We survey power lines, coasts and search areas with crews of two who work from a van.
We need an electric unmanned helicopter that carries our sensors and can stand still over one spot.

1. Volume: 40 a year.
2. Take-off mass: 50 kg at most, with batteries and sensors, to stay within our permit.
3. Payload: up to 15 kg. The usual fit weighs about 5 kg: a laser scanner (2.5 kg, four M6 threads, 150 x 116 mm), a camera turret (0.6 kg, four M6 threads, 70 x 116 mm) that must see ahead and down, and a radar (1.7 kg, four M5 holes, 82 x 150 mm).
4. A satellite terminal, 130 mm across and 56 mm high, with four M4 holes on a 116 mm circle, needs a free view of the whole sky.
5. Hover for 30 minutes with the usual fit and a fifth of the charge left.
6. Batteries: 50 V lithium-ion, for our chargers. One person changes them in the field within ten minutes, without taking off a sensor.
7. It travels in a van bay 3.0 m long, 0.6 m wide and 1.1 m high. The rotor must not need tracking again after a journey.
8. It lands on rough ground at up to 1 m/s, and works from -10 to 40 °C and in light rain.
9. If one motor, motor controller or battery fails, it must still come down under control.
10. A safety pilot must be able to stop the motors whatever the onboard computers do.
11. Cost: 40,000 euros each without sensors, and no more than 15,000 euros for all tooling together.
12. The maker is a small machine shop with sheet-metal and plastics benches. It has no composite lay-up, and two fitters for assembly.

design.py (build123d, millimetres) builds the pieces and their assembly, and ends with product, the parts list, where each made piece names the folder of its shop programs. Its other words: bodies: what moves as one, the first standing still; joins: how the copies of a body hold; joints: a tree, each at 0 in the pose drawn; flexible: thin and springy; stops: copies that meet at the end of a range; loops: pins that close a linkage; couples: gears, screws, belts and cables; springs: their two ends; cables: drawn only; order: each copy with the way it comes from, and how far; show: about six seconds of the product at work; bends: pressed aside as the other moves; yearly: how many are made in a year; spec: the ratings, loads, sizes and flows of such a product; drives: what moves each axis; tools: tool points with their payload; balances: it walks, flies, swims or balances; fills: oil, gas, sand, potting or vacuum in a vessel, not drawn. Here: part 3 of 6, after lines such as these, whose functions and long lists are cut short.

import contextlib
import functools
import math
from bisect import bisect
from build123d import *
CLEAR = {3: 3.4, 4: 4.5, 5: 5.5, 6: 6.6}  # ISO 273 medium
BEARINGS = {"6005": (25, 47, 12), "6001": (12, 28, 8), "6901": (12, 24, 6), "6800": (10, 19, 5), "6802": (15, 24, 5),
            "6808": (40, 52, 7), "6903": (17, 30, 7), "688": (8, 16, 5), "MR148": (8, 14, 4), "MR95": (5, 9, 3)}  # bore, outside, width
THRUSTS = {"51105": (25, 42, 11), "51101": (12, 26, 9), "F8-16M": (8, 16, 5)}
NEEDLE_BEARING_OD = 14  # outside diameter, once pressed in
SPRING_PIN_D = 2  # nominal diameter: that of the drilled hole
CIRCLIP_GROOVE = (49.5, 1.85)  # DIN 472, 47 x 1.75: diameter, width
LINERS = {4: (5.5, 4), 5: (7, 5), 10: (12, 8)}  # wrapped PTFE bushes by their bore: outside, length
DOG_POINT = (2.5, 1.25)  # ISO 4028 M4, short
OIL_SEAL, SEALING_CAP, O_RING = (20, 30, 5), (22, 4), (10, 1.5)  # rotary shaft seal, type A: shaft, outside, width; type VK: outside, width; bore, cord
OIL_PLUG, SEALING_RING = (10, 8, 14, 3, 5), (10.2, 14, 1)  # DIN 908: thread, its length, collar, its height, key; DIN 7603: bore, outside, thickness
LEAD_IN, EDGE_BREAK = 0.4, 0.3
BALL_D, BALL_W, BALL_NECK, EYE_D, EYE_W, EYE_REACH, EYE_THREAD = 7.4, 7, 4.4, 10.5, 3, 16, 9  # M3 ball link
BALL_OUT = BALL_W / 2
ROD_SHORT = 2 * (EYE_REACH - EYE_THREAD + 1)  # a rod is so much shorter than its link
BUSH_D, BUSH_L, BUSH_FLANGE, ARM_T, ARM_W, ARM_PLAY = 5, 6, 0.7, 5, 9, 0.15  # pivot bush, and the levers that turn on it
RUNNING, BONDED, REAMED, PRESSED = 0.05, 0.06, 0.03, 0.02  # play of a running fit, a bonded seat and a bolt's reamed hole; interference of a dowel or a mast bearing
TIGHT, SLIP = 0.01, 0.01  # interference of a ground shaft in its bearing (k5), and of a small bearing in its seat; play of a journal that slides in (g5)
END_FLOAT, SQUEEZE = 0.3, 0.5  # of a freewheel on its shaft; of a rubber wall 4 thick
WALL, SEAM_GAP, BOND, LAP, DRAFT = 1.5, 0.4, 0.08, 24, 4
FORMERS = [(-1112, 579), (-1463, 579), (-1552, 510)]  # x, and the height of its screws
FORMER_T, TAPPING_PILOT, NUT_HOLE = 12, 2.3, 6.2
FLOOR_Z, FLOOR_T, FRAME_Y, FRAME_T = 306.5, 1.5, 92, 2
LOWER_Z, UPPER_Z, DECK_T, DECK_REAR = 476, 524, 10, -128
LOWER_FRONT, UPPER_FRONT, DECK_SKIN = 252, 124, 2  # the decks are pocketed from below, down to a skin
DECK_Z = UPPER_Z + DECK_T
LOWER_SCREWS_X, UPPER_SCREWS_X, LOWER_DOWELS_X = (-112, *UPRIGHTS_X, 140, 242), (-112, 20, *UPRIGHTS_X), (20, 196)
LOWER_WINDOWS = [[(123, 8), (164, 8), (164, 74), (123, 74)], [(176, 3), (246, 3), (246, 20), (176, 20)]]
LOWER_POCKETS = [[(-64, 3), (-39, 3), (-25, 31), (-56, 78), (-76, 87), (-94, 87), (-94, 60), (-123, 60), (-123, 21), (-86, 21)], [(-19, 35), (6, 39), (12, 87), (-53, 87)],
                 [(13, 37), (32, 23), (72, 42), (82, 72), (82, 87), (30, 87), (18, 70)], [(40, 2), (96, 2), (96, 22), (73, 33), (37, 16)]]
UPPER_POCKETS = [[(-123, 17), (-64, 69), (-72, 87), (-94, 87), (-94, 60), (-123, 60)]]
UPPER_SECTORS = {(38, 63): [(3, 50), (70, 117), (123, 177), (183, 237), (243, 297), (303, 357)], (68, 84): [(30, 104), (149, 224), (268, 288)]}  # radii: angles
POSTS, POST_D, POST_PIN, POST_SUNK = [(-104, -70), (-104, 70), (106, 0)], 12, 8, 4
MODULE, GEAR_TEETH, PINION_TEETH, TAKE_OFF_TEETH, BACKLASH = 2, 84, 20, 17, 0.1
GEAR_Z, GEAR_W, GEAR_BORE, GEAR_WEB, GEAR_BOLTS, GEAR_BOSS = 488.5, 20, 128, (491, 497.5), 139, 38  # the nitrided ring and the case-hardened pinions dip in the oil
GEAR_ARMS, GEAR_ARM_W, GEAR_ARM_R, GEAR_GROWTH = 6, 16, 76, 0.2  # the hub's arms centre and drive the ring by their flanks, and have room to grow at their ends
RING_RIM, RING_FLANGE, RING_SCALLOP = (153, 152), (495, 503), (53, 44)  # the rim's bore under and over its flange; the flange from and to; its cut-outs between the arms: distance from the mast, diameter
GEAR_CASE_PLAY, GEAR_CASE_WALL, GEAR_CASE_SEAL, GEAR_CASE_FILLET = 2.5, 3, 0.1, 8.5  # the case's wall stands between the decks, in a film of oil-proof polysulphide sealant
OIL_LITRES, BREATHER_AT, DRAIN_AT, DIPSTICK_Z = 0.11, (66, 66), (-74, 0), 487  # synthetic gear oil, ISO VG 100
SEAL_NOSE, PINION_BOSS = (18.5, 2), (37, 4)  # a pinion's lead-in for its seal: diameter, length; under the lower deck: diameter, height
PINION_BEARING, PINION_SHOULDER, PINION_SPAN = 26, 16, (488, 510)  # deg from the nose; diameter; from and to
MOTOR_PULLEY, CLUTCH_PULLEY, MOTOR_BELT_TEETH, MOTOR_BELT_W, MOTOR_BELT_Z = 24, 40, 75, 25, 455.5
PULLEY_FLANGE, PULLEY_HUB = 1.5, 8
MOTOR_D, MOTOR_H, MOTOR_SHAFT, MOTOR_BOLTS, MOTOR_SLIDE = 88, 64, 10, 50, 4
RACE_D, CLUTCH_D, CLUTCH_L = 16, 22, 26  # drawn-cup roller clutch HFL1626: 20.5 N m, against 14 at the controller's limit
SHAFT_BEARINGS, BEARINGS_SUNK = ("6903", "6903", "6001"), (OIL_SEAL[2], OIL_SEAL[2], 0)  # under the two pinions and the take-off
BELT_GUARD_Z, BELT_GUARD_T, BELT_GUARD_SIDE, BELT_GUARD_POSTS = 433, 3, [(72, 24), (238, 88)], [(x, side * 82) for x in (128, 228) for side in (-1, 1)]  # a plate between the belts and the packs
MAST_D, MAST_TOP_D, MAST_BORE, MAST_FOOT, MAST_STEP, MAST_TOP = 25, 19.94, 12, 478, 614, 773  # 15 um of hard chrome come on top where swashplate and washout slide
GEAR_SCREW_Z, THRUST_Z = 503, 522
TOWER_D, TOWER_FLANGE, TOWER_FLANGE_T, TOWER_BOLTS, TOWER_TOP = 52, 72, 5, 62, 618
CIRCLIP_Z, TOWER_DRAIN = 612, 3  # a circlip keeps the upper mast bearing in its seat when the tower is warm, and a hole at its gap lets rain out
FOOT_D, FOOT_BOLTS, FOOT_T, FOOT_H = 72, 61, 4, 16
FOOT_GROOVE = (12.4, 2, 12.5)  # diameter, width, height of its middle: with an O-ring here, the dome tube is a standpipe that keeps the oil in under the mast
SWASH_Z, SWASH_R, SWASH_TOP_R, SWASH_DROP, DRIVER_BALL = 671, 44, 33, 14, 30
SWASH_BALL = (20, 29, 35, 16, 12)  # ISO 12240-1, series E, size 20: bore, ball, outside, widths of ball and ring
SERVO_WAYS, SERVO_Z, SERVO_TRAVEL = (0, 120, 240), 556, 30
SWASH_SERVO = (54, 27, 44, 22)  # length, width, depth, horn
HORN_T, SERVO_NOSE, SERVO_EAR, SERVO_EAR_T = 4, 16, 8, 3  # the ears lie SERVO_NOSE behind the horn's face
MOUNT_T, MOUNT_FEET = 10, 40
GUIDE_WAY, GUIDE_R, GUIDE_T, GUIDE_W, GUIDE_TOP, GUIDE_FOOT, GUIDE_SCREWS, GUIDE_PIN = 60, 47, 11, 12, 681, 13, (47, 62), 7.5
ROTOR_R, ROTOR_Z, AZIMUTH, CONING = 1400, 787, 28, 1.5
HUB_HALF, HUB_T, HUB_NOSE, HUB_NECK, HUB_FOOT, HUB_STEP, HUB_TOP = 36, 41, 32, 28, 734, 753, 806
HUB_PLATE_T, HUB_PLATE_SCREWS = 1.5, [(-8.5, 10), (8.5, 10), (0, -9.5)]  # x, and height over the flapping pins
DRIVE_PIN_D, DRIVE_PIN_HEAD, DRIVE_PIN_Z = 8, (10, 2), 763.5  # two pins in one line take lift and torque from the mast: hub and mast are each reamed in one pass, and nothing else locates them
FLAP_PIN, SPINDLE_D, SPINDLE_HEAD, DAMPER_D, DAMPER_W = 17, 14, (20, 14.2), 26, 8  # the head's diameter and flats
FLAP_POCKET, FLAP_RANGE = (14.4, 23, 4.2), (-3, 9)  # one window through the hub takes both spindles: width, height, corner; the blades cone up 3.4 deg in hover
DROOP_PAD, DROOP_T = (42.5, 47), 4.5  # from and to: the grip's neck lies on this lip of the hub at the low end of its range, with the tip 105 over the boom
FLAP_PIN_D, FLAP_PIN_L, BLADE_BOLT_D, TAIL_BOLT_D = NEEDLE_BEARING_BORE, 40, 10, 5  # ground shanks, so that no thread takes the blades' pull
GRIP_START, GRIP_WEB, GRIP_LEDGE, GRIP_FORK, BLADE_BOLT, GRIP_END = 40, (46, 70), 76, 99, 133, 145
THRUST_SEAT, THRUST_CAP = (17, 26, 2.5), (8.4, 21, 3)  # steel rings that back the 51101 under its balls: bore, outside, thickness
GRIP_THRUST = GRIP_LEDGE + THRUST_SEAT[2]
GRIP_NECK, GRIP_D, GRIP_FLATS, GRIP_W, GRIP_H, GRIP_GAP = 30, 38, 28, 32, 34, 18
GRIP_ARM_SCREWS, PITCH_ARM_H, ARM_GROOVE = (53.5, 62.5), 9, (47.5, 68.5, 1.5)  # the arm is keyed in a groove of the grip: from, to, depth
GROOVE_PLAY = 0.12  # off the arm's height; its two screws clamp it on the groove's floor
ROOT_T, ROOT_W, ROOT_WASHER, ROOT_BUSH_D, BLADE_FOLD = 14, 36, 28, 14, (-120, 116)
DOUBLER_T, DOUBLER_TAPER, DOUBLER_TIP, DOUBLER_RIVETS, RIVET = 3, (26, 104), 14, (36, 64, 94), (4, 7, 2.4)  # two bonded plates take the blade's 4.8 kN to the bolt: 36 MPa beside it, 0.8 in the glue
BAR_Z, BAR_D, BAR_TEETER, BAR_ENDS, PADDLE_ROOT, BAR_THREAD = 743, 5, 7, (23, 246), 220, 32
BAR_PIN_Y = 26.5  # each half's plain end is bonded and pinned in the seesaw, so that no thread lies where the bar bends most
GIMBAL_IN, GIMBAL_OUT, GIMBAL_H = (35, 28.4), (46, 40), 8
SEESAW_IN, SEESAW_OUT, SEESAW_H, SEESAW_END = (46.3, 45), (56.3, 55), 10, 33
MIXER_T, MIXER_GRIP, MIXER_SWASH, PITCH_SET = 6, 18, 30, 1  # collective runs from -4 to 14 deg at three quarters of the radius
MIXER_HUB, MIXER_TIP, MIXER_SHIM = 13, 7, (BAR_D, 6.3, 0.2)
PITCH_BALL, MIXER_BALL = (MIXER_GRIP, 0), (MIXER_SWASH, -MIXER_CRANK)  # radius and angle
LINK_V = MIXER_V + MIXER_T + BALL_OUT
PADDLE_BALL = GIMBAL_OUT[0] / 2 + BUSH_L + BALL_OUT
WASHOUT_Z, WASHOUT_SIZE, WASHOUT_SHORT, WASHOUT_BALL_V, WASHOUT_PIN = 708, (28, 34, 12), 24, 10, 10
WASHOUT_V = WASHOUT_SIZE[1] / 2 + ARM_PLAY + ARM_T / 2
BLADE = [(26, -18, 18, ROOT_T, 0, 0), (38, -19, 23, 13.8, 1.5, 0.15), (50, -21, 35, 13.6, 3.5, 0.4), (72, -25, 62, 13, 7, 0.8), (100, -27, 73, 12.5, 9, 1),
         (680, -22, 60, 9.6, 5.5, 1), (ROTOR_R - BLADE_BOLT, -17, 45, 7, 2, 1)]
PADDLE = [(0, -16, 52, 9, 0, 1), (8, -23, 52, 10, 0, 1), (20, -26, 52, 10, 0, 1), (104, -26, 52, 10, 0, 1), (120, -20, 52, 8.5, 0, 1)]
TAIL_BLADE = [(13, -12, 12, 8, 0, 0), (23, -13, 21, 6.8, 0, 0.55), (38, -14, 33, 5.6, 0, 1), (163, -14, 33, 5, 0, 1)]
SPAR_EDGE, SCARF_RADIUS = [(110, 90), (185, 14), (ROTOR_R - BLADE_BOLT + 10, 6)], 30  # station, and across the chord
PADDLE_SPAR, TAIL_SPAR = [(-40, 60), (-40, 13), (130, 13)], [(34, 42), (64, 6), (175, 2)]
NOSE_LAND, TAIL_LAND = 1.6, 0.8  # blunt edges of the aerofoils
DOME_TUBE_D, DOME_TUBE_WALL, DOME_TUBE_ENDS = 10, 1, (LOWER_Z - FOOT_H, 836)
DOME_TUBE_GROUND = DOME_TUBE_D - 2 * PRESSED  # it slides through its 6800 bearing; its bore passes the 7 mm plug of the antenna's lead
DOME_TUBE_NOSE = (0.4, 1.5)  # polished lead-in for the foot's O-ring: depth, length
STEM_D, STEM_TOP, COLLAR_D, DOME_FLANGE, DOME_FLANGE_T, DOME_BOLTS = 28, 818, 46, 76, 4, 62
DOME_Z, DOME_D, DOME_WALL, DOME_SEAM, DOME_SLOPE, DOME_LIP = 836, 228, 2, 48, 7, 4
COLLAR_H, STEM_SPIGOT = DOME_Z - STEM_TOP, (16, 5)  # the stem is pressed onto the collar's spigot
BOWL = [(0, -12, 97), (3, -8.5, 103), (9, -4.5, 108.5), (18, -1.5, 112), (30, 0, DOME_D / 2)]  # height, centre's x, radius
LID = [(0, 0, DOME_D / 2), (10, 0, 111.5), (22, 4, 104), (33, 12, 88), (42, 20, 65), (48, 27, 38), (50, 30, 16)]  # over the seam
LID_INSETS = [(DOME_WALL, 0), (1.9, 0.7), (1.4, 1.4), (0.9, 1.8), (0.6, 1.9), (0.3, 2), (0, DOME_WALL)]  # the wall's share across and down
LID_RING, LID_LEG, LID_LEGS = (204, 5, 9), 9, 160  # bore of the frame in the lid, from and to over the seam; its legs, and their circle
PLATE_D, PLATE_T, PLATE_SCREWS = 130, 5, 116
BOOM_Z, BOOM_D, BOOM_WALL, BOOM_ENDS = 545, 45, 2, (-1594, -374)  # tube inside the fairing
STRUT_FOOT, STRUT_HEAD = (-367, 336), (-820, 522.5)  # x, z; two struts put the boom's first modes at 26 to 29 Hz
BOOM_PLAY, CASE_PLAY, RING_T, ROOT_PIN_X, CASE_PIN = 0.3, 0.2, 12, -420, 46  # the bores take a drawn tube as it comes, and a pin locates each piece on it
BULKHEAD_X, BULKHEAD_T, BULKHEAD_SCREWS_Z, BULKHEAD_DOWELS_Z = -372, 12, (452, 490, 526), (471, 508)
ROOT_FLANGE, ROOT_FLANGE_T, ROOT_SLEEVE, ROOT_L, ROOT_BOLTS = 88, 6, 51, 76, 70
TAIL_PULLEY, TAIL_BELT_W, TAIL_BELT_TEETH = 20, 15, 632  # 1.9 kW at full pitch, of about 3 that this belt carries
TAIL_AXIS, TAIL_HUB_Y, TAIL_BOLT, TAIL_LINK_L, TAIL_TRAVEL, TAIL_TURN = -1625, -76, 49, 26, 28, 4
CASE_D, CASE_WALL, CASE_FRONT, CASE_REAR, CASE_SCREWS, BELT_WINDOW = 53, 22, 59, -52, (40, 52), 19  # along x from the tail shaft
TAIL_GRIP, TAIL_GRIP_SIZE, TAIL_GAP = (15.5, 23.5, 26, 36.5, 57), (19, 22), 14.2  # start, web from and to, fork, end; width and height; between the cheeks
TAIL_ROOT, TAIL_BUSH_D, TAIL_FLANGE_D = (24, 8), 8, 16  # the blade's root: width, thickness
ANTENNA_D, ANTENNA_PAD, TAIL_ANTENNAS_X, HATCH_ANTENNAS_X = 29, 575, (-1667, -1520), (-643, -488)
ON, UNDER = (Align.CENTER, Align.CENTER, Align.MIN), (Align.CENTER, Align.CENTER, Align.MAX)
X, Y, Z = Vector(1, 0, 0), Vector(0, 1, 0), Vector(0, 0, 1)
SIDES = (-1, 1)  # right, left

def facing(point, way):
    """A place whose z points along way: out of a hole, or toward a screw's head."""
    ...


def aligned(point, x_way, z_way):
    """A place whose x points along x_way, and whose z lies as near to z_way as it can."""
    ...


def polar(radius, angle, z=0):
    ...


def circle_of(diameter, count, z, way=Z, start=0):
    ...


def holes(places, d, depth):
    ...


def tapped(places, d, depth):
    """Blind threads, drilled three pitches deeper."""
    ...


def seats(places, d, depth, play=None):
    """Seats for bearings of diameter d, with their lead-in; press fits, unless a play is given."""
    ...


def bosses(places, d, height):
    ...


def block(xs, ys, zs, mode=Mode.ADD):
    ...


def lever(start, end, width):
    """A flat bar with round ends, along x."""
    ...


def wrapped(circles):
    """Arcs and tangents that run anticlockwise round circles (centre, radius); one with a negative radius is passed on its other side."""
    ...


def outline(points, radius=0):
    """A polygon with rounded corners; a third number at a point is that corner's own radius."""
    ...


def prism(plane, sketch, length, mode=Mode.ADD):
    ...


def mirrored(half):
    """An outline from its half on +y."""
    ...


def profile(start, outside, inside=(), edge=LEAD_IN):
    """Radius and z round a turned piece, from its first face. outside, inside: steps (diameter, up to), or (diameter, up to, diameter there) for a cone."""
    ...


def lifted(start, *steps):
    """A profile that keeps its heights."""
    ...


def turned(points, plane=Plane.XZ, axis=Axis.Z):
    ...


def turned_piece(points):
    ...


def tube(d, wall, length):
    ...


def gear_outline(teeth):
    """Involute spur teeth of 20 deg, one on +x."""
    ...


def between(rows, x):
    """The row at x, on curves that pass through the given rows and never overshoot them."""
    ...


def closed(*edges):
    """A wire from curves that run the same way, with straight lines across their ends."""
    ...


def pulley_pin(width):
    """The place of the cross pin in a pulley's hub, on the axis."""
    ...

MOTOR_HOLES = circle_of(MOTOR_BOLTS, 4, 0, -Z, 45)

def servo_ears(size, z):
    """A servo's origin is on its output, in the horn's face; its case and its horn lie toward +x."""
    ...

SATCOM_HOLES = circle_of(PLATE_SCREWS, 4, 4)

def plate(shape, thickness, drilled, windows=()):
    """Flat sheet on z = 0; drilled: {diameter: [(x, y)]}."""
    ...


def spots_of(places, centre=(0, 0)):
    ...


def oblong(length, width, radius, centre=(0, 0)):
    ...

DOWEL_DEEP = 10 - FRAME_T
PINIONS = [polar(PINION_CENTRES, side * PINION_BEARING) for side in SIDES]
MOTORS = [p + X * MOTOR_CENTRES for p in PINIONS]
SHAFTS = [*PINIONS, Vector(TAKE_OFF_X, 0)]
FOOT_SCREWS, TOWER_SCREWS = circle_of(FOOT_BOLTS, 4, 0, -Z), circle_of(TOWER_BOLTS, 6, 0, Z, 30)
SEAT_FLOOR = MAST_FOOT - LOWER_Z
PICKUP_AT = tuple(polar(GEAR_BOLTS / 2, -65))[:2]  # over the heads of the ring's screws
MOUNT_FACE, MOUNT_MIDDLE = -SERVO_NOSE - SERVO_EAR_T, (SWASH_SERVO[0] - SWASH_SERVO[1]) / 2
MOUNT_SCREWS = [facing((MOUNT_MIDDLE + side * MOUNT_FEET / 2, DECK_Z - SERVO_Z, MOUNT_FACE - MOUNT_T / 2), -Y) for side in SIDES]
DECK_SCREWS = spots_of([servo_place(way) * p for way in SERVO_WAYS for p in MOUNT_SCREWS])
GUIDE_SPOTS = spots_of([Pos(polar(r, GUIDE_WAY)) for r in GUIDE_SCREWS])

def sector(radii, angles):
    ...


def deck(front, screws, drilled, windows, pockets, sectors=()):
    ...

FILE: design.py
def make_lower_deck():
    """The floor of the oil bath. Each motor pinion's seat takes a seal over its bearing, and the take-off's a cap under it; the tube foot's threads are blind."""
    _, outside, width = BEARINGS["6005"]
    blank = deck(LOWER_FRONT, LOWER_SCREWS_X, {4: BELT_GUARD_POSTS, OIL_PLUG[0]: [DRAIN_AT], outside - 7: [(0, 0)]}, LOWER_WINDOWS, LOWER_POCKETS)
    with BuildPart() as lower:
        add(blank)
        bosses([Pos(0, 0, DECK_T)], FOOT_D, SEAT_FLOOR + width - DECK_T)
        bosses([facing(centre, -Z) for centre in SHAFTS], *PINION_BOSS)
        seats([Pos(0, 0, SEAT_FLOOR + width)], outside, width)
        tapped(FOOT_SCREWS, 4, 9.5)
        for name, centre, sunk in zip(SHAFT_BEARINGS, SHAFTS, BEARINGS_SUNK):
            seats([Pos(centre + Z * DECK_T)], BEARINGS[name][1], sunk + BEARINGS[name][2])
        *pinions, take_off = [facing(centre - Z * PINION_BOSS[1], -Z) for centre in SHAFTS]
        holes(pinions, BEARINGS["6903"][1] - 4, DECK_T)
        seats([take_off], SEALING_CAP[0], DECK_T)
        holes([facing((x, side * FRAME_Y, DECK_T / 2), side * Y) for x in LOWER_DOWELS_X for side in SIDES], 4 - PRESSED, DOWEL_DEEP + 1)
        holes([Pos(x, y, DECK_T) for x, y in POSTS], POST_PIN, POST_SUNK + 0.5)
        for motor in MOTORS:  # slots, to tension the belts
            for (x, y), width in [(s, CLEAR[5]) for s in spots_of(MOTOR_HOLES, tuple(motor))] + [((motor.X, motor.Y), 30)]:
                prism(Plane((x, y, 0)), lever(-MOTOR_SLIDE / 2, MOTOR_SLIDE / 2, width), DECK_T, Mode.SUBTRACT)
    return lower.part


def make_upper_deck():
    drilled = {TOWER_D: [(0, 0)], 5: spots_of(TOWER_SCREWS), CLEAR[4]: DECK_SCREWS + GUIDE_SPOTS, 8: [PICKUP_AT], OIL_PLUG[0]: [BREATHER_AT]}
    blank = deck(UPPER_FRONT, UPPER_SCREWS_X, drilled, [], UPPER_POCKETS, [sector(radii, angles) for radii, spans in UPPER_SECTORS.items() for angles in spans])
    with BuildPart() as upper:
        add(blank)
        holes([facing(p, -Z) for p in SHAFTS], BEARINGS["6001"][1] - 4, DECK_T)
        seats([facing(p, -Z) for p in SHAFTS], *BEARINGS["6001"][1:], SLIP)  # the deck lifts off its bearings, to renew the gear ring
        holes([facing((x, y, 0), -Z) for x, y in POSTS], POST_PIN, POST_SUNK + 0.5)
    return upper.part


POST_H = UPPER_Z - LOWER_Z - DECK_T
POST = profile(-POST_SUNK, [(POST_PIN - 0.03, 0), (POST_D, POST_H), (POST_PIN - 0.03, POST_H + POST_SUNK)])


def make_post():
    length = POST_H + 2 * POST_SUNK
    with BuildPart() as post:
        turned(POST)
        tapped([facing((0, 0, 0), -Z), Pos(0, 0, length)], 5, 12)
    return post.part


TOWER = profile(UPPER_Z, [(TOWER_D - 0.04, DECK_Z), (TOWER_FLANGE, DECK_Z + TOWER_FLANGE_T), (TOWER_D, TOWER_TOP)],
                [(THRUSTS["51105"][1] + 0.1, THRUST_Z + THRUSTS["51105"][2]), (32, DECK_Z + 4), (43, CIRCLIP_Z - BEARINGS["6005"][2]), (BEARINGS["6005"][1] - PRESSED, TOWER_TOP)])


def make_tower():
    groove, width = CIRCLIP_GROOVE
    with BuildPart() as tower:
        turned(TOWER)
        holes([Pos(0, 0, CIRCLIP_Z + width - UPPER_Z)], groove, width)
        holes([facing((0, -TOWER_D / 2, CIRCLIP_Z + width / 2 - UPPER_Z), -Y)], TOWER_DRAIN, 5)
        holes([Pos(0, 0, DECK_T + TOWER_FLANGE_T) * p for p in TOWER_SCREWS], CLEAR[5], TOWER_FLANGE_T)
    return tower.part


def mast_blank(stock=0):
    """stock is left on the outside for grinding. The upper bearing slides on, so that the tower lifts off."""
    return profile(MAST_FOOT, [(MAST_D + TIGHT + stock, GEAR_HUB_Z), (MAST_D - SLIP + stock, MAST_STEP), (MAST_TOP_D + stock, MAST_TOP)], [(MAST_BORE, MAST_TOP)])


GEAR_SCREWS = [facing(polar(GEAR_BOSS / 2, 90 * k, GEAR_SCREW_Z), polar(1, 90 * k)) for k in range(4)]
DRIVE_PINS = [facing((0, side * HUB_T / 2, DRIVE_PIN_Z), side * Y) for side in SIDES]
GEAR_HUB_Z, HUB_BORE = MAST_FOOT + BEARINGS["6005"][2], MAST_TOP_D + 2 * SLIP


def make_mast():
    with BuildPart() as mast:
        turned(mast_blank())
        holes([Pos(0, 0, -MAST_FOOT) * p for p in GEAR_SCREWS], 6, GEAR_BOSS / 2 - 4)
        holes([Pos(0, 0, -MAST_FOOT) * p for p in DRIVE_PINS], DRIVE_PIN_D + REAMED, HUB_T / 2 - 3)
    return mast.part


GEAR_HUB = profile(GEAR_HUB_Z, [(31, GEAR_WEB[0]), (2 * GEAR_ARM_R + 2, GEAR_WEB[1]), (48, THRUST_Z - 1), (36, THRUST_Z)], [(MAST_D + 0.02, THRUST_Z)])
ARM_WAYS = [30 + 360 * k / GEAR_ARMS for k in range(GEAR_ARMS)]
RING_SCREWS = [Pos(polar(GEAR_BOLTS / 2, way)) for way in ARM_WAYS]


def make_gear_hub():
    web, half = GEAR_WEB[1] - GEAR_HUB_Z, (GEAR_ARM_W - BONDED) / 2
    arm = [(27, -half, 6.5), (GEAR_ARM_R, -half, 3.6), (GEAR_ARM_R, half, 3.6), (27, half, 6.5)]
    spider = outline([(*tuple((Rot(0, 0, way) * Pos(x, y)).position)[:2], r) for way in ARM_WAYS for x, y, r in arm])
    with BuildPart() as hub:
        turned(GEAR_HUB)
        prism(Plane.XY, spider, 40, Mode.INTERSECT)
        for k in range(4):
            prism(Plane((0, 0, web)).rotated((0, 0, 90 * k)), oblong(8, 40, 0, (GEAR_BOSS / 2 + 4, 0)), 40, Mode.SUBTRACT)
        holes([Pos(0, 0, -GEAR_HUB_Z) * p for p in GEAR_SCREWS], 6.1, GEAR_BOSS / 2 - 4)
        holes([Pos(0, 0, web) * p for p in RING_SCREWS], 5, web)
    return hub.part


GEAR_RING = profile(GEAR_Z, [(MODULE * (GEAR_TEETH + 2), GEAR_Z + GEAR_W)], [(RING_RIM[0], RING_FLANGE[0]), (GEAR_BORE, RING_FLANGE[1]), (RING_RIM[1], GEAR_Z + GEAR_W)], edge=EDGE_BREAK)
RING_HEADS_Z = RING_FLANGE[1] + 5  # the tops of the screws that clamp the ring on its arms


def gear_ring_blank():
    reach, (distance, scallop) = GEAR_ARM_R + GEAR_GROWTH, RING_SCALLOP
    pockets = [Rot(0, 0, way) * oblong(reach / 2, GEAR_ARM_W, 3.2, (0.75 * reach, 0)) for way in ARM_WAYS]
    with BuildPart() as blank:
        turned(GEAR_RING)
        for pocket in pockets:
            prism(Plane.XY, pocket, GEAR_WEB[1] - GEAR_Z, Mode.SUBTRACT)
        holes([Pos(0, 0, GEAR_W) * p for p in RING_SCREWS], CLEAR[5], GEAR_W)
        holes([Pos(polar(distance, way + 180 / GEAR_ARMS, GEAR_W)) for way in ARM_WAYS], scallop, GEAR_W)
    return blank.part


def make_gear_ring():
    blank = gear_ring_blank()
    with BuildPart() as ring:
        add(blank)
        extrude(gear_outline(GEAR_TEETH), GEAR_W, dir=Z, mode=Mode.INTERSECT)
    return ring.part


def gear_case_plan(wall, bay=True):
    """Round the four gears, and wall further out; a bay between the pinions leaves the front post outside."""
    wheel = lambda centre, teeth: (centre, MODULE * (teeth / 2 + 1) + GEAR_CASE_PLAY + wall)
    ring = wheel(Vector(), GEAR_TEETH)
    post = [(POSTS[2], ring[1] - POSTS[2][0])] * bay
    return Face(Wire(wrapped([wheel(PINIONS[0], PINION_TEETH), *post, wheel(PINIONS[1], PINION_TEETH), ring, wheel(SHAFTS[2], TAKE_OFF_TEETH), ring])))


def make_gear_case():
    """The wall of the oil bath, which the decks close; eyes on the posts place it."""
    inside, outside, hull = gear_case_plan(0), gear_case_plan(GEAR_CASE_WALL), gear_case_plan(GEAR_CASE_WALL, False)
    ears = [Rot(0, 0, math.degrees(math.atan2(y, x))) * lever(GEAR_ARM_R, math.hypot(x, y), POST_D + 5) for x, y in POSTS[:2]]
    height = POST_H - 2 * GEAR_CASE_SEAL
    with BuildSketch() as base:
        add([hull, *ears])
        fillet([v for v in base.vertices() if hull.is_inside(v) and any(ear.face().is_inside(v) for ear in ears)], GEAR_CASE_FILLET)
    with BuildPart() as case:
        prism(Plane.XY, base.sketch, GEAR_CASE_WALL)
        prism(Plane.XY, outside, height)
        prism(Plane.XY, inside, height, Mode.SUBTRACT)
        holes([Pos(x, y, height) for x, y in POSTS], POST_D + 0.5, height)
    return case.part


SHAFT_D, SHAFT_TOP = BEARINGS["6001"][0], UPPER_Z + BEARINGS["6001"][2]
CLUTCH_Z = MOTOR_BELT_Z - CLUTCH_L / 2
TAKE_OFF_TOP = BOOM_Z + TAIL_BELT_W / 2 + 0.5 + PULLEY_FLANGE + PULLEY_HUB
RELIEF_DEEP, RELIEF_W = 0.25, 1  # round grooves at the shoulders, for the quench and the grinding wheel
SEAL_Z = LOWER_Z + DECK_T - OIL_SEAL[2]
RACE_TOP = SEAL_Z - BEARINGS["6903"][2]
DRIVE_SHAFT = (PINION_TEETH, BEARINGS["6903"][0], SEAL_Z, CLUTCH_Z, SHAFT_TOP)  # teeth, lower journal, its shoulder, from and to
TAKE_OFF_SHAFT = (TAKE_OFF_TEETH, SHAFT_D, LOWER_Z + DECK_T, MAST_FOOT, TAKE_OFF_TOP)


def reliefs(journal, shoulder, foot):
    """Diameter and height of the groove at each shoulder."""
    return [(journal - 2 * RELIEF_DEEP, shoulder - RELIEF_W / 2 - foot), (SHAFT_D - 2 * RELIEF_DEEP, UPPER_Z + RELIEF_W / 2 - foot)]


def pinion_blank(teeth, journal, shoulder, foot, top, stock=0):
    """stock is left on the journals for grinding. On a motor's pinion the roller clutch runs on h5 under the lower bearing, and the oil seal on a plunge-ground collar over it."""
    (low, high), seat, neck = PINION_SPAN, journal + TIGHT + stock, PINION_SHOULDER
    race, collar = [], [(neck, low - 1), (neck, low, neck + 2)]
    if journal > RACE_D:
        (nose, lead), track = SEAL_NOSE, OIL_SEAL[0] + stock
        race = [(RACE_D + stock, RACE_TOP), (RACE_D + stock, RACE_TOP + 1, seat)]
        collar = [(nose + stock, shoulder + lead, track), (track, low - 1 + stock / 2), (track, low, OIL_SEAL[0] + 2)]
    return profile(foot, [*race, (seat, shoulder), *collar, (MODULE * (teeth + 2), high), (neck + 2, high + 1, neck), (neck, UPPER_Z), (SHAFT_D + TIGHT + stock, top)], edge=0.3)


def pinion(teeth, journal, shoulder, foot, top):
    blank = turned_piece(pinion_blank(teeth, journal, shoulder, foot, top))
    with BuildPart() as shaft:
        extrude(Pos(0, 0, PINION_SPAN[0] - foot) * gear_outline(teeth), PINION_SPAN[1] - PINION_SPAN[0], dir=Z)
        Cylinder(journal / 2 + 4, top - foot, align=ON)
        add(blank, mode=Mode.INTERSECT)
        with BuildSketch(Plane.XZ):
            with Locations(*[(d / 2 + 2, z) for d, z in reliefs(journal, shoulder, foot)]):
                SlotOverall(4, RELIEF_W)
        revolve(axis=Axis.Z, mode=Mode.SUBTRACT)
    return shaft.part


def make_pinion():
    blank = pinion(*DRIVE_SHAFT)
    with BuildPart() as shaft:
        add(blank)
        tapped([facing((0, 0, 0), -Z)], 5, 11)
    return shaft.part


def make_take_off():
    blank = pinion(*TAKE_OFF_SHAFT)
    with BuildPart() as shaft:
        add(blank)
        holes([Pos(0, 0, BOOM_Z - MAST_FOOT) * pulley_pin(TAIL_BELT_W) * Pos(0, 0, SHAFT_D)], 3 + REAMED, 2 * SHAFT_D)
    return shaft.part


def make_belt_guard():
    (rear, inner), (front, outer) = BELT_GUARD_SIDE
    first, last = BELT_GUARD_POSTS[0][0], BELT_GUARD_POSTS[-1][0]
    half = [(front, outer), (last - 10, outer), (last - 24, 68), (first + 24, 72), (first + 10, outer), (first - 10, outer), (rear, 64), (rear, inner + 4), (first - 10, inner)]
    blank = plate(outline(mirrored(half), 6), BELT_GUARD_T, {CLEAR[4]: BELT_GUARD_POSTS}, [oblong(last - first - 12, 2 * inner, 8, ((first + last) / 2, 0))])
    with BuildPart() as guard:
        add(blank)
        with Locations(*[facing((x, y, 0), -Z) for x, y in BELT_GUARD_POSTS]):
            Cone(2, 4.5, 2.5, align=UNDER, mode=Mode.SUBTRACT)
    return guard.part


BELT_GUARD_DROP = LOWER_Z - BELT_GUARD_Z - BELT_GUARD_T
CLUTCH_SPACER = profile(CLUTCH_Z + CLUTCH_L + END_FLOAT, [(20, RACE_TOP)], [(RACE_D + 0.1, RACE_TOP)], edge=0.3)
SHAFT_WASHER = profile(0, [(CLUTCH_D - 1, 2)], [(CLEAR[5], 2)], edge=0)
FOOT = profile(LOWER_Z - FOOT_H, [(22, LOWER_Z - FOOT_T), (FOOT_D, LOWER_Z)], [(DOME_TUBE_D, LOWER_Z)])
FOOT_SET_SCREWS = [facing(polar(DOME_TUBE_GROUND / 2, a, 6), polar(1, a)) for a in (135, 225)]


def make_clutch_spacer():
    return turned_piece(CLUTCH_SPACER)


def make_shaft_washer():
    return turned_piece(SHAFT_WASHER)


def make_tube_foot():
    groove, width, z = FOOT_GROOVE
    with BuildPart() as foot:
        turned(FOOT)
        holes([Pos(0, 0, z + width / 2)], groove, width)
        holes([Pos(0, 0, FOOT_H - FOOT_T) * p for p in FOOT_SCREWS], CLEAR[4], FOOT_T)
        holes([p * Pos(0, 0, 7) for p in FOOT_SET_SCREWS], 4, 9)
    return foot.part


# ================================================================ swashplate
def make_servo_mount():
    """In the coordinates of its servo."""
    length, width, _, _ = SWASH_SERVO
    ends, inner = (-width / 2 - SERVO_EAR, length - width / 2 + SERVO_EAR), (-width / 2 - 0.3, length - width / 2 + 0.3)
    low, seat, high = DECK_Z - SERVO_Z, -width / 2 - 1.5, width / 2
    shape = outline([(ends[0], low, 0), (ends[1], low, 0), (ends[1], high), (inner[1], high), (inner[1], seat, 3.2), (inner[0], seat, 3.2), (inner[0], high), (ends[0], high)], 2)
    with BuildPart() as mount:
        prism(Plane.XY.offset(MOUNT_FACE), shape, -MOUNT_T)
        holes(servo_ears(SWASH_SERVO, MOUNT_FACE), 3, MOUNT_T)
        holes(MOUNT_SCREWS, 4, seat - low)
    return mount.part


def make_swash_guide():
    """A ball on the outer ring's pin runs in its bore. Radial along x, standing on z = 0."""
    toe, top, pin = GUIDE_SCREWS[1] + 5, GUIDE_TOP - DECK_Z, SWASH_Z - SWASH_DROP - DECK_Z
    near, far = GUIDE_R - GUIDE_T / 2, GUIDE_R + GUIDE_T / 2
    side_view = outline([(near, 0), (toe, 0), (toe, GUIDE_FOOT), (far, GUIDE_FOOT, 6), (far, top), (near, top)])
    with BuildPart() as guide:
        prism(Plane.XZ.offset(-GUIDE_W / 2), side_view, GUIDE_W)
        prism(Plane((near, 0, pin), x_dir=Z, z_dir=X), lever(-19, 18, 4.4), GUIDE_T, Mode.SUBTRACT)
        holes([Pos(GUIDE_R, 0, top)], BALL_D + 0.1, 2 * (top - pin))
        tapped([facing((r, 0, 0), -Z) for r in GUIDE_SCREWS], 4, 9)
    return guide.part


SWASH_LOW, SWASH_HALF = -SWASH_DROP - BEARINGS["6808"][2] / 2, SWASH_BALL[4] / 2
SWASH_HIGH = SWASH_LOW + BEARINGS["6808"][2]
INNER_RING = lifted(SWASH_LOW, [(BEARINGS["6808"][0] - BONDED, SWASH_HIGH), (43, -SWASH_HALF), (74, SWASH_HALF)], [(33, -SWASH_HALF), (SWASH_BALL[2] + BONDED, SWASH_HALF)])
OUTER_RING = lifted(SWASH_LOW - 1.5, [(84, SWASH_HIGH + 1)], [(48, SWASH_LOW), (BEARINGS["6808"][1] + BONDED, SWASH_HIGH + 1)])
MIXER_SEAT, DRIVER_SEAT = facing((0, BALL_OUT - SWASH_TOP_R, 0), -Y), facing((-DRIVER_BALL, -BALL_OUT, 0), Y)  # their balls stand 90 deg apart, so that bar and blades get their cyclic in phase
SERVO_SEATS = [facing(polar(SWASH_R - BALL_OUT, way, -SWASH_DROP), polar(1, way)) for way in SERVO_WAYS]
GUIDE_LOBE = 36
GUIDE_SEAT = facing(polar(GUIDE_LOBE, GUIDE_WAY, -SWASH_DROP), polar(1, GUIDE_WAY))
HALVES = [Rot(0, 0, 0), Rot(0, 0, 180)]


def lobed(diameter, lobes):
    """A disc with oblong lobes (angle, x from and to, y from and to), and the corners between them rounded for the cutter."""
    with BuildSketch() as sketch:
        Circle(diameter / 2)
        for angle, xs, ys in lobes:
            add(Rot(0, 0, angle) * oblong(xs[1] - xs[0], ys[1] - ys[0], 0, (sum(xs) / 2, sum(ys) / 2)))
        fillet([v for v in sketch.vertices() if abs(math.hypot(v.X, v.Y) - diameter / 2) < 0.01 and len(edges_at(sketch, v, GeomType.LINE))], 3.2)
    return sketch.sketch


def edges_at(sketch, vertex, kind):
    return [e for e in sketch.edges().filter_by(kind) if e.distance_to(vertex) < 0.001]


def make_inner_ring():
    driver, mixer = DRIVER_SEAT.position, MIXER_SEAT.position
    plan = lobed(45, [lobe for a in (0, 180) for lobe in ((a, (driver.X - 3.5, 0), (driver.Y - 10, driver.Y)), (a, (-4.5, 4.5), (mixer.Y, 0)))])
    with BuildPart() as ring:
        turned(INNER_RING)
        prism(Plane.XY.offset(-20), plan, 40, Mode.INTERSECT)
        tapped([half * seat for half in HALVES for seat in (DRIVER_SEAT, MIXER_SEAT)], 3, 7)
    return ring.part


def make_outer_ring():
    plan = lobed(60, [(way, (0, SWASH_R - BALL_OUT), (-4.5, 4.5)) for way in SERVO_WAYS] + [(GUIDE_WAY, (0, GUIDE_LOBE), (-4, 4))])
    with BuildPart() as ring:
        turned(OUTER_RING)
        prism(Plane.XY.offset(-30), plan, 40, Mode.INTERSECT)
        tapped(SERVO_SEATS, 3, 7)
        holes([GUIDE_SEAT], 3 - PRESSED, GUIDE_PIN + 1)
    return ring.part


# ================================================================ rotor head: x along the blades, y along the stabiliser bar
BUSH = profile(0, [(BUSH_D - 2 * SLIP, BUSH_L - BUSH_FLANGE), (7, BUSH_L)], [(3.1, BUSH_L)], edge=0)
GUIDE_PINS = [(side * WASHOUT_PIN, side * WASHOUT_PIN) for side in SIDES]


def make_bush():
    return turned_piece(BUSH)


def make_link_rod(length):
    return tube(3, 0, round(length) - ROD_SHORT)


def make_washout_base():
    length, width, height = WASHOUT_SIZE
    with BuildPart() as base:
        prism(Plane.XY.offset(-height / 2), oblong(length, width, 3), height)
        holes([Pos(0, 0, height / 2)], SWASH_BALL[0], height)
        holes([Pos(x, y, height / 2) for x, y in GUIDE_PINS], 3.1, height)
        holes([facing((0, side * width / 2, 0), side * Y) for side in SIDES], 3, width / 2 - 5)
    return base.part


WASHOUT_BOSS, WASHOUT_CRANK = WASHOUT_V - ARM_T / 2 - WASHOUT_BALL_V - BALL_OUT, WASHOUT_V - ARM_T - ARM_PLAY


def make_washout_arm():
    """Its short end is cranked round the mast, which brings the radius link into the plane of the blades."""
    with BuildPart() as arm:
        prism(Plane.XY, lever(-WASHOUT_SHORT, PADDLE_BALL, 10), ARM_T)
        for x, height in ((PADDLE_BALL, WASHOUT_BOSS), (-WASHOUT_SHORT, WASHOUT_CRANK)):
            bosses([facing((x, 0, 0), -Z)], 8, height)
        holes([Pos(0, 0, ARM_T)], LINERS[BUSH_D][0], ARM_T)
        tapped([facing((-WASHOUT_SHORT, 0, -WASHOUT_CRANK), -Z)], 3, 7)
        holes([Pos(PADDLE_BALL, 0, ARM_T)], 3, ARM_T + WASHOUT_BOSS)
    return arm.part


def make_gimbal():
    with BuildPart() as gimbal:
        prism(Plane.XY.offset(-GIMBAL_H / 2), oblong(*GIMBAL_OUT, 6), GIMBAL_H)
        prism(Plane.XY.offset(-GIMBAL_H / 2), oblong(*GIMBAL_IN, 1.6), GIMBAL_H, Mode.SUBTRACT)
        holes([facing((side * GIMBAL_OUT[0] / 2, 0, 0), side * X) for side in SIDES], 3, 8)
        holes([facing((0, side * GIMBAL_OUT[1] / 2, 0), side * Y) for side in SIDES], 4 - PRESSED, 8)
    return gimbal.part


def make_seesaw():
    x, y = SEESAW_OUT[0] / 2, SEESAW_OUT[1] / 2
    quarter = [(x, y, 10), (5, y, 3.2), (5, SEESAW_END, 1)]
    half = quarter + [(-a, b, r) for a, b, r in quarter[::-1]]
    with BuildPart() as seesaw:
        prism(Plane.XY.offset(-SEESAW_H / 2), outline(mirrored(half)), SEESAW_H)
        prism(Plane.XY.offset(-SEESAW_H / 2), oblong(*SEESAW_IN, 5), SEESAW_H, Mode.SUBTRACT)
        holes([facing((side * x, 0, 0), side * X) for side in SIDES], LINERS[BUSH_D][0], 8)
        holes([facing((0, side * SEESAW_END, 0), side * Y) for side in SIDES], BAR_D + REAMED, 12)
        holes([Pos(0, side * BAR_PIN_Y, SEESAW_H / 2) for side in SIDES], SPRING_PIN_D, SEESAW_H)
    return seesaw.part


def make_bar():
    with BuildPart() as bar:
        Cylinder(BAR_D / 2, BAR_ENDS[1] - BAR_ENDS[0], align=ON)
        holes([facing((0, BAR_D, BAR_PIN_Y - BAR_ENDS[0]), Y)], SPRING_PIN_D, 2 * BAR_D)
    return bar.part


def make_mixer():
    balls = [polar(*ball) for ball in (MIXER_BALL, PITCH_BALL)]
    plan = Face(Wire(wrapped([((0, 0), MIXER_HUB / 2), *[(ball, MIXER_TIP / 2) for ball in balls]])))
    with BuildPart() as mixer:
        extrude(plan, MIXER_T, dir=Z)
        holes([Pos(0, 0, MIXER_T)], BEARINGS["MR95"][1] - TIGHT, MIXER_T)
        holes([Pos(ball + Z * MIXER_T) for ball in balls], 3, MIXER_T)
    return mixer.part


DAMPER_RISE, DAMPER_PLAY = 0.35, 0.4  # the dampers hold the blades coned
PLATE_TAPS = [facing((x, side * HUB_T / 2, z), side * Y) for side in SIDES for x, z in HUB_PLATE_SCREWS]

def make_hub():
    """Its origin is on the mast, in the plane of the flapping pins."""
    foot, top, neck, cheek = HUB_FOOT - ROTOR_Z, HUB_TOP - ROTOR_Z, HUB_NECK / 2, HUB_T / 2
    droop = math.radians(FLAP_RANGE[0])
    (inner, ledge), (outer, tip) = [(x, (x - FLAP_PIN) * math.tan(droop) - GRIP_NECK / 2 / math.cos(droop)) for x in DROOP_PAD]
    lip = [(outer, tip - DROOP_T, 2), (outer, tip), (inner, ledge), (HUB_HALF, ledge)]
    half = [(neck, foot), (neck, -25, 8), *lip, (HUB_HALF, HUB_NOSE / 2, 3), (neck + 2, top, 4)]
    pocket, pins = oblong(*FLAP_POCKET), [Pos(0, 0, -ROTOR_Z) * p for p in DRIVE_PINS]
    with BuildPart() as hub:
        prism(Plane.XZ.offset(-cheek), outline(half + [(-p[0], *p[1:]) for p in half[::-1]]), HUB_T)
        for side in SIDES:
            block((-outer, outer), (side * neck, side * HUB_T), (foot, HUB_STEP - ROTOR_Z), Mode.SUBTRACT)
        prism(Plane.YZ.offset(-HUB_HALF), pocket, 2 * HUB_HALF, Mode.SUBTRACT)
        holes([facing((0, 0, foot), -Z)], HUB_BORE, MAST_TOP + 1 - HUB_FOOT)
        holes([Pos(0, 0, top)], MAST_BORE, top - foot)
        holes([Pos(0, 0, top)], 16, BEARINGS["6800"][2] + 1)
        seats([Pos(0, 0, top)], *BEARINGS["6800"][1:])
        holes([facing((side * HUB_HALF, 0, DAMPER_RISE), side * X) for side in SIDES], DAMPER_D - 2 * SQUEEZE, DAMPER_W)
        seats([facing((end * FLAP_PIN, side * cheek, 0), side * Y) for end in SIDES for side in SIDES], NEEDLE_BEARING_OD, cheek, -PRESSED)
        holes(pins, DRIVE_PIN_D, cheek)
        holes(pins, DRIVE_PIN_HEAD[0] + 0.2, DRIVE_PIN_HEAD[1] + 0.1)
        tapped(PLATE_TAPS, 4, 7.5)
        holes([facing((0, side * neck, BAR_Z - ROTOR_Z), side * Y) for side in SIDES], LINERS[4][0], 8)
        holes([facing((x, y, foot), -Z) for x, y in GUIDE_PINS], 3 - PRESSED, 7)
    return hub.part


def make_hub_plate():
    """It keeps the flapping pins, their grease and the drive pins in."""
    reach, low = FLAP_PIN + NEEDLE_BEARING_OD / 2 + 2, DRIVE_PIN_Z - ROTOR_Z - 6
    half = [(7, low, 3), (7, -15), (reach, -9), (reach, 9), (12, 15.5)]
    return plate(outline(half + [(-p[0], *p[1:]) for p in half[::-1]], 4), HUB_PLATE_T, {CLEAR[4]: HUB_PLATE_SCREWS})


DRIVE_PIN_L = (HUB_T - MAST_BORE) / 2 - 0.3
DRIVE_PIN = profile(0, [(DRIVE_PIN_D - 2 * SLIP, DRIVE_PIN_L - DRIVE_PIN_HEAD[1]), (DRIVE_PIN_HEAD[0], DRIVE_PIN_L)], edge=0.3)


def make_drive_pin():  # tapped for a puller
    with BuildPart() as pin:
        turned(DRIVE_PIN)
        tapped([Pos(0, 0, DRIVE_PIN_L)], 3, 4)
    return pin.part


SPINDLE_START, SPINDLE_END = 7.5, GRIP_THRUST + THRUSTS["51101"][2]
SPINDLE = profile(SPINDLE_START, [(SPINDLE_D, FLAP_PIN - 6, SPINDLE_HEAD[0]), (SPINDLE_HEAD[0], FLAP_PIN + 6), (SPINDLE_HEAD[0], FLAP_PIN + 10, SPINDLE_D), (SPINDLE_D, GRIP_START),
                                  (BEARINGS["6901"][0] - SLIP, SPINDLE_END)])
SEAT_RING, CAP_RING = [profile(0, [(outside, thickness)], [(bore, thickness)], edge=0) for bore, outside, thickness in (THRUST_SEAT, THRUST_CAP)]


def make_spindle():  # its pin is pressed in, and rocks in two needle bearings
    head, flats = SPINDLE_HEAD
    with BuildPart() as spindle:
        turned(SPINDLE)
        block((-head, head), (-flats / 2, flats / 2), (0, SPINDLE_END), Mode.INTERSECT)
        tapped([Pos(0, 0, SPINDLE_END - SPINDLE_START)], 8, 19)
        holes([facing((0, head, FLAP_PIN - SPINDLE_START), Y)], FLAP_PIN_D - PRESSED - TIGHT, 2 * head)
    return spindle.part


DAMPER_WASHER = profile(HUB_HALF + DAMPER_PLAY, [(19, GRIP_START - 1.5), (15.5, GRIP_START - 0.1)], [(SPINDLE_D - 4 * PRESSED, GRIP_START - 0.1)], edge=0)


def make_damper_washer():  # pressed onto the spindle and backed by the grip's bearing, it keeps the damper in the hub
    return turned_piece(DAMPER_WASHER)


def make_thrust_seat():
    return turned_piece(SEAT_RING)


def make_thrust_cap():
    return turned_piece(CAP_RING)


GRIP = profile(GRIP_START, [(GRIP_NECK, GRIP_WEB[1] - 3), (GRIP_NECK, GRIP_WEB[1] + 5, GRIP_D), (GRIP_D, GRIP_END)],
               [(BEARINGS["6901"][1] - TIGHT, GRIP_WEB[0]), (19, GRIP_WEB[0] + 1), (13, GRIP_WEB[1] - 1), (19, GRIP_WEB[1]), (BEARINGS["6901"][1] - TIGHT, GRIP_LEDGE), (THRUSTS["51101"][1] + 0.1, GRIP_END)])
ARM_FLOOR, ARM_PAD = ARM_GROOVE[2] - GRIP_FLATS / 2, GRIP_FLATS / 2 + 7


def make_grip():
    """Along z from its inner face; the blade's bolt lies along x."""
    at, far = (lambda u: u - GRIP_START), GRIP_D
    half = [(GRIP_FLATS / 2, 0), (GRIP_FLATS / 2, at(GRIP_WEB[1] + 1), 8), (GRIP_W / 2, at(GRIP_LEDGE + 1)), (GRIP_W / 2, at(GRIP_END), 11)]
    plan = outline(half + [(-p[0], *p[1:]) for p in half[::-1]])
    slot = outline([(side * (GRIP_GAP + RUNNING) / 2, at(u)) for side, u in ((-1, GRIP_FORK), (1, GRIP_FORK), (1, GRIP_END + 10), (-1, GRIP_END + 10))], 6.2)
    groove = oblong(PITCH_ARM_H, ARM_GROOVE[1] - ARM_GROOVE[0], 1.6, (0, at(sum(ARM_GROOVE[:2]) / 2)))
    with BuildPart() as grip:
        turned(GRIP)
        prism(Plane.YZ.offset(-GRIP_H / 2), plan, GRIP_H, Mode.INTERSECT)
        prism(Plane.XZ.offset(-far), slot, 2 * far, Mode.SUBTRACT)
        holes([facing((far, 0, at(BLADE_BOLT)), X)], BLADE_BOLT_D + REAMED, 2 * far)
        prism(Plane.XZ.offset(-ARM_FLOOR), groove, far, Mode.SUBTRACT)
        holes([facing((0, ARM_FLOOR, at(u)), -Y) for u in GRIP_ARM_SCREWS], 4, 8)
    return grip.part


def make_pitch_arm():
    """In the coordinates of its blade; it reaches round the hub's nose."""
    seat, clear, start, end, height = BALL_OUT - LINK_V, -GRIP_FLATS / 2 - 0.3, ARM_GROOVE[0], ARM_GROOVE[1] - 1.7, PITCH_ARM_H - GROOVE_PLAY
    plan = outline([(end, ARM_FLOOR, 0), (start + 3.8, ARM_FLOOR, 0), (start + 1.2, clear, 3.2), (start - 5, clear), (GRIP_START, -HUB_T / 2 - 5, 3.2), (MIXER_GRIP - 5, seat + 8), (MIXER_GRIP - 5, seat),
                    (MIXER_GRIP + 9, seat, 8), (start - 1, seat + 6, 4), (start, -ARM_PAD, 2.6), (end, -ARM_PAD, 0.5)], 2)
    with BuildPart() as arm:
        prism(Plane.XY.offset(-height / 2), plan, height)
        holes([facing((u, -ARM_PAD, 0), -Y) for u in GRIP_ARM_SCREWS], CLEAR[4], ARM_PAD + ARM_FLOOR)
        holes([facing((MIXER_GRIP, seat, 0), -Y)], 3, 14)
    return arm.part


def half_thickness(row, share):
    """Of a NACA four-digit section with lands at both edges, at a share of the chord."""
    _, _, thickness, _, change = row
    naca = 10 * (0.2969 * share ** 0.5 - 0.126 * share - 0.3516 * share ** 2 + 0.2843 * share ** 3 - 0.1036 * share ** 4)
    land = NOSE_LAND + (TAIL_LAND - NOSE_LAND) * share
    return (1 - change) * thickness / 2 + change * (land + (thickness - land) * max(naca, 0)) / 2


def aerofoil(rows, start, end, count):
    """A length of a blade, twisted about x, with its leading edge toward -y."""
    sections, shares = [], [0.002, 0.01, 0.03, 0.07, 0.13, 0.2, 0.3, 0.45, 0.6, 0.8, 1]
    for x in (start + (end - start) * k / count for k in range(count + 1)):
        row = nose, tail, _, angle, _ = between(rows, x)
        ys = [nose + (tail - nose) * (s - shares[0]) / (1 - shares[0]) for s in shares]
        sections.append(closed(*[Edge.make_spline([(x, y, side * half_thickness(row, s) - y * math.tan(math.radians(angle))) for y, s in zip(ys, shares)],
                                                  parameters=[s ** 0.5 for s in shares]) for side in SIDES]))
    return Solid.make_loft(sections)


def rooted(rows, full, width, thickness, bolt):
    """A flat root round the bolt, a shank that grows to the full chord, and the blade."""
    lofts = [aerofoil(rows, rows[0][0], full, 6), aerofoil(rows, full, rows[-1][0], 4)]
    with BuildPart() as blade:
        Cylinder(width / 2, thickness)
        block((0, rows[0][0]), (-width / 2, width / 2), (-thickness / 2, thickness / 2))
        block((rows[0][0], width), (-width, width), (-thickness, thickness), Mode.SUBTRACT)
        add(lofts)
        holes([Pos(0, 0, thickness)], bolt, 2 * thickness)
    return blade.part


def whole_blade():
    return rooted(BLADE, BLADE[-3][0], ROOT_W, ROOT_T, ROOT_BUSH_D)


def whole_tail_blade():
    return rooted(TAIL_BLADE, TAIL_BLADE[2][0], *TAIL_ROOT, TAIL_BUSH_D)


def whole_paddle():
    foil = [aerofoil(PADDLE, PADDLE[a][0], PADDLE[b][0], count) for a, b, count in ((0, 2, 4), (2, 3, 1), (3, 4, 3))]
    with BuildPart() as paddle:
        add(foil)
        tapped([facing((0, 0, 0), -X)], BAR_D, BAR_ENDS[1] - PADDLE_ROOT)
    return paddle.part


def afterbody_plan(edge, play=0):
    scarf, bend, tip = edge
    return Pos(0, play) * outline([scarf, (*bend, SCARF_RADIUS), tip, (tip[0], scarf[1])])


def blade_part(whole, plan, mode):
    """A heavy spar and a light afterbody bring the centre of mass onto the pitch axis, against flutter and the blade's urge to lie flat."""
    with BuildPart() as part:
        add(whole)
        prism(Plane.XY.offset(-40), plan, 80, mode)
    return part.part


def doubler_plan(play=0):
    (wide, end), half = DOUBLER_TAPER, ROOT_W / 2 + play
    return Face(Wire(wrapped([((0, 0), half), ((wide, 0), half), ((end, 0), DOUBLER_TIP / 2 + play), ((wide, 0), half)])))


def make_blade():
    spar, recess = blade_part(whole_blade(), afterbody_plan(SPAR_EDGE), Mode.SUBTRACT), doubler_plan(BOND)
    with BuildPart() as blade:
        add(spar)
        for side in SIDES:
            prism(Plane.XY.offset(side * (ROOT_T / 2 - DOUBLER_T)), recess, side * ROOT_T, Mode.SUBTRACT)
        holes([Pos(x, 0, ROOT_T) for x in DOUBLER_RIVETS], RIVET[0] + 0.1, 2 * ROOT_T)
    return blade.part


def make_doubler():
    return plate(doubler_plan(), DOUBLER_T, {ROOT_BUSH_D: [(0, 0)], RIVET[0] + 0.1: [(x, 0) for x in DOUBLER_RIVETS]})


def make_afterbody():
    return blade_part(whole_blade(), afterbody_plan(SPAR_EDGE, BOND), Mode.INTERSECT)


def make_tail_blade():
    return blade_part(whole_tail_blade(), afterbody_plan(TAIL_SPAR), Mode.SUBTRACT)


def make_tail_afterbody():
    return blade_part(whole_tail_blade(), afterbody_plan(TAIL_SPAR, BOND), Mode.INTERSECT)


def make_paddle():
    return blade_part(whole_paddle(), afterbody_plan(PADDLE_SPAR), Mode.SUBTRACT)


def make_paddle_afterbody():
    return blade_part(whole_paddle(), afterbody_plan(PADDLE_SPAR, BOND), Mode.INTERSECT)


ROOT_SHIM_T, TAIL_FLANGE_T = (GRIP_GAP - ROOT_T) / 2, (TAIL_GAP - TAIL_ROOT[1]) / 2
ROOT_SHIM = profile(0, [(ROOT_WASHER, ROOT_SHIM_T - 0.7), (ROOT_WASHER, ROOT_SHIM_T, ROOT_WASHER - 2)], [(BLADE_BOLT_D + 0.1, ROOT_SHIM_T)], edge=0)
ROOT_BUSH = profile(0, [(ROOT_BUSH_D - REAMED, ROOT_T - 0.2)], [(BLADE_BOLT_D + REAMED, ROOT_T - 0.2)], edge=0.3)
TAIL_BUSH_L = TAIL_ROOT[1] / 2 - 0.1
TAIL_BUSH = profile(-TAIL_BUSH_L, [(TAIL_BUSH_D - 2 * BONDED, 0), (TAIL_FLANGE_D, TAIL_FLANGE_T)], [(TAIL_BOLT_D + REAMED, TAIL_FLANGE_T)], edge=0.5)


def make_root_washer():
    return turned_piece(ROOT_SHIM)


def make_root_bush():  # bonded into both doublers, on which it bears
    return turned_piece(ROOT_BUSH)


def make_tail_bush():  # two are bonded into each tail blade, and the grip clamps their flanges
    return turned_piece(TAIL_BUSH)


# ================================================================ dome
def make_dome_tube():  # it stands still inside the mast, and the dog points of four set screws key it at its ends
    (depth, lead), length = DOME_TUBE_NOSE, DOME_TUBE_ENDS[1] - DOME_TUBE_ENDS[0]
    with BuildPart() as stem:
        turned(profile(0, [(DOME_TUBE_GROUND - 2 * depth, lead, DOME_TUBE_GROUND), (DOME_TUBE_GROUND, length)], [(DOME_TUBE_D - 2 * DOME_TUBE_WALL, length)], edge=0))
        holes(FOOT_SET_SCREWS + [Pos(0, 0, STEM_TOP - DOME_TUBE_ENDS[0]) * p for p in COLLAR_SCREWS], DOG_POINT[0] + 0.1, 2 * DOME_TUBE_WALL)
    return stem.part


STEM = profile(HUB_TOP, [(12.5, HUB_TOP + 1.5), (STEM_D, STEM_TOP)], [(DOME_TUBE_D + 0.1, STEM_TOP - STEM_SPIGOT[1] - 0.5), (STEM_SPIGOT[0], STEM_TOP)])
DOME_COLLAR = lifted(-STEM_SPIGOT[1], [(STEM_SPIGOT[0] + 2 * PRESSED, 0), (COLLAR_D, COLLAR_H - DOME_FLANGE_T), (DOME_FLANGE, COLLAR_H)], [(DOME_TUBE_D, COLLAR_H - 9), (34, COLLAR_H)])
DOME_SCREWS = circle_of(DOME_BOLTS, 4, 0, -Z, 45)
LID_SCREWS = circle_of(LID_LEGS, 3, 0, -Z, 60)
COLLAR_SCREWS = [facing(polar(DOME_TUBE_GROUND / 2, a, 4.5), polar(1, a)) for a in (90, 180)]


def make_dome_stem():
    return turned_piece(STEM)


def make_dome_collar():
    with BuildPart() as collar:
        turned(DOME_COLLAR)
        holes([Pos(0, 0, COLLAR_H - DOME_FLANGE_T) * p for p in DOME_SCREWS], CLEAR[4], DOME_FLANGE_T)
        holes([p * Pos(0, 0, 19) for p in COLLAR_SCREWS], 4, 21)
    return collar.part


DOME_SEAM_PLANE = Plane((0, 0, DOME_SEAM)).rotated((0, -DOME_SLOPE, 0))


def seam_ring(radius, x=0, height=0):
    """A round of the lid, parallel to the slanting seam, which is the lid's own xy plane."""
    slope = math.radians(DOME_SLOPE)
    plane = Plane((x / math.cos(slope) + height * math.sin(slope), 0, height * math.cos(slope)))
    return Wire([Edge.make_ellipse(radius / math.cos(slope), radius, plane)])


def bowl_body(inset):
    rounds = [(max(z, inset), x, r - inset * (1.5 if z < 5 else 1.1 if z < 20 else 1)) for z, x, r in BOWL if not 0 < z <= inset + 1]
    with BuildPart() as body:
        add(Solid.make_loft([Wire([Edge.make_circle(r, Plane((x, 0, z)))]) for z, x, r in rounds]))
        bosses([Pos(0, 0, BOWL[-1][0])], DOME_D - 2 * inset, DOME_SEAM)
    return body.part


def make_dome_bowl():
    """A lip reaches up into the lid."""
    outer, inner, wall = bowl_body(0), bowl_body(DOME_WALL), DOME_D / 2 - DOME_WALL
    band = lambda *rings: Location(DOME_SEAM_PLANE) * Solid.make_loft([seam_ring(wall + r, 0, z) for r, z in rings], ruled=True)
    lip = (band((0.5, -8), (0.5, 0)) + band((-0.4, 0), (-1.6, DOME_LIP))) - band((0.7, -9), (-3, -2), (-3, DOME_LIP + 1))
    with BuildPart() as bowl:
        add(outer)
        add(inner, mode=Mode.SUBTRACT)
        split(bisect_by=DOME_SEAM_PLANE, keep=Keep.BOTTOM)
        add(lip)
        holes(DOME_SCREWS, CLEAR[4] + 0.3, DOME_WALL)
        holes(LID_SCREWS, CLEAR[3] + 0.3, DOME_WALL)
        holes([facing((0, 0, 0), -Z)], 16, DOME_WALL)
    return bowl.part


def lid_core():
    return Solid.make_loft([seam_ring(r - across, x, z - down) for (z, x, r), (across, down) in zip(LID, LID_INSETS)])


def make_dome_lid():
    outer, inner = Solid.make_loft([seam_ring(r, x, z) for z, x, r in LID]), lid_core()
    with BuildPart() as lid:
        add(outer)
        add(inner, mode=Mode.SUBTRACT)
    return lid.part


def make_lid_frame():  # bonded into the lid; three screws from under the bowl hold its legs, so that the dome opens
    bore, low, high = LID_RING
    feet, room = [Location(DOME_SEAM_PLANE).inverse() * p * Pos(0, 0, -DOME_WALL) for p in LID_SCREWS], Pos(0, 0, -0.25) * lid_core()
    with BuildPart() as frame:
        with BuildSketch(Plane.XY.offset(low)):
            Circle(DOME_D / 2)
            Circle(bore / 2, mode=Mode.SUBTRACT)
            with PolarLocations((LID_LEGS + bore) / 4, len(feet), 60):
                SlotCenterToCenter((bore - LID_LEGS) / 2, LID_LEG + 5)
        extrude(amount=high - low)
        add(room, mode=Mode.INTERSECT)
        bosses([foot * Rot(180, 0, 0) for foot in feet], LID_LEG, 2 * DOME_SEAM)
        split(bisect_by=Plane.XY.offset(high), keep=Keep.BOTTOM)
        holes(feet, TAPPING_PILOT, 13)
    return frame.part


def make_dome_plate():
    return plate(Circle(PLATE_D / 2), PLATE_T, {4: spots_of(DOME_SCREWS + SATCOM_HOLES), 40: [(0, 0)], 26: spots_of(circle_of(92, 8, 0, Z, 22.5))})


# ================================================================ boom
def on_boom(x):
    """x to the right, y up, z aft."""
    return aligned((x, 0, BOOM_Z), -Y, -X)


def boom_pin(z, way=-X):
    """In a round piece on the boom, the mouth of the hole for its locating pin: on the left, unless a way is given."""
    return facing(way * CASE_D / 2 + Z * z, way)


def boom_rings():
    """What is bonded round the tube, from the root aft: piece, and x of its middle."""
    rings = [("Antenna holder", x) for x in (*HATCH_ANTENNAS_X, TAIL_ANTENNAS_X[1])] + [("Servo hanger", p.position.X) for p in TAIL_SERVO_EARS] + [("Strut collar", STRUT_HEAD[0])]
    return sorted(rings + [(f"Former {k}", x) for k, (x, _) in enumerate(FORMERS, 1)], key=lambda row: -row[1])


def make_boom_tube():
    blank, front = tube(BOOM_D, BOOM_WALL, BOOM_ENDS[1] - BOOM_ENDS[0]), BOOM_ENDS[1]
    with BuildPart() as boom:
        add(blank)
        holes([boom_pin(front - x) for x in (ROOT_PIN_X, *[x for _, x in boom_rings()])] + [boom_pin(front - TAIL_AXIS - CASE_PIN, Y)], 3 - PRESSED, 10)
    return boom.part


ROOT_STOP = BULKHEAD_X - BOOM_ENDS[1]
BOOM_ROOT = profile(0, [(ROOT_FLANGE, ROOT_FLANGE_T), (ROOT_SLEEVE, ROOT_L)], [(BOOM_D - 3, ROOT_STOP), (BOOM_D + BOOM_PLAY, ROOT_L)])
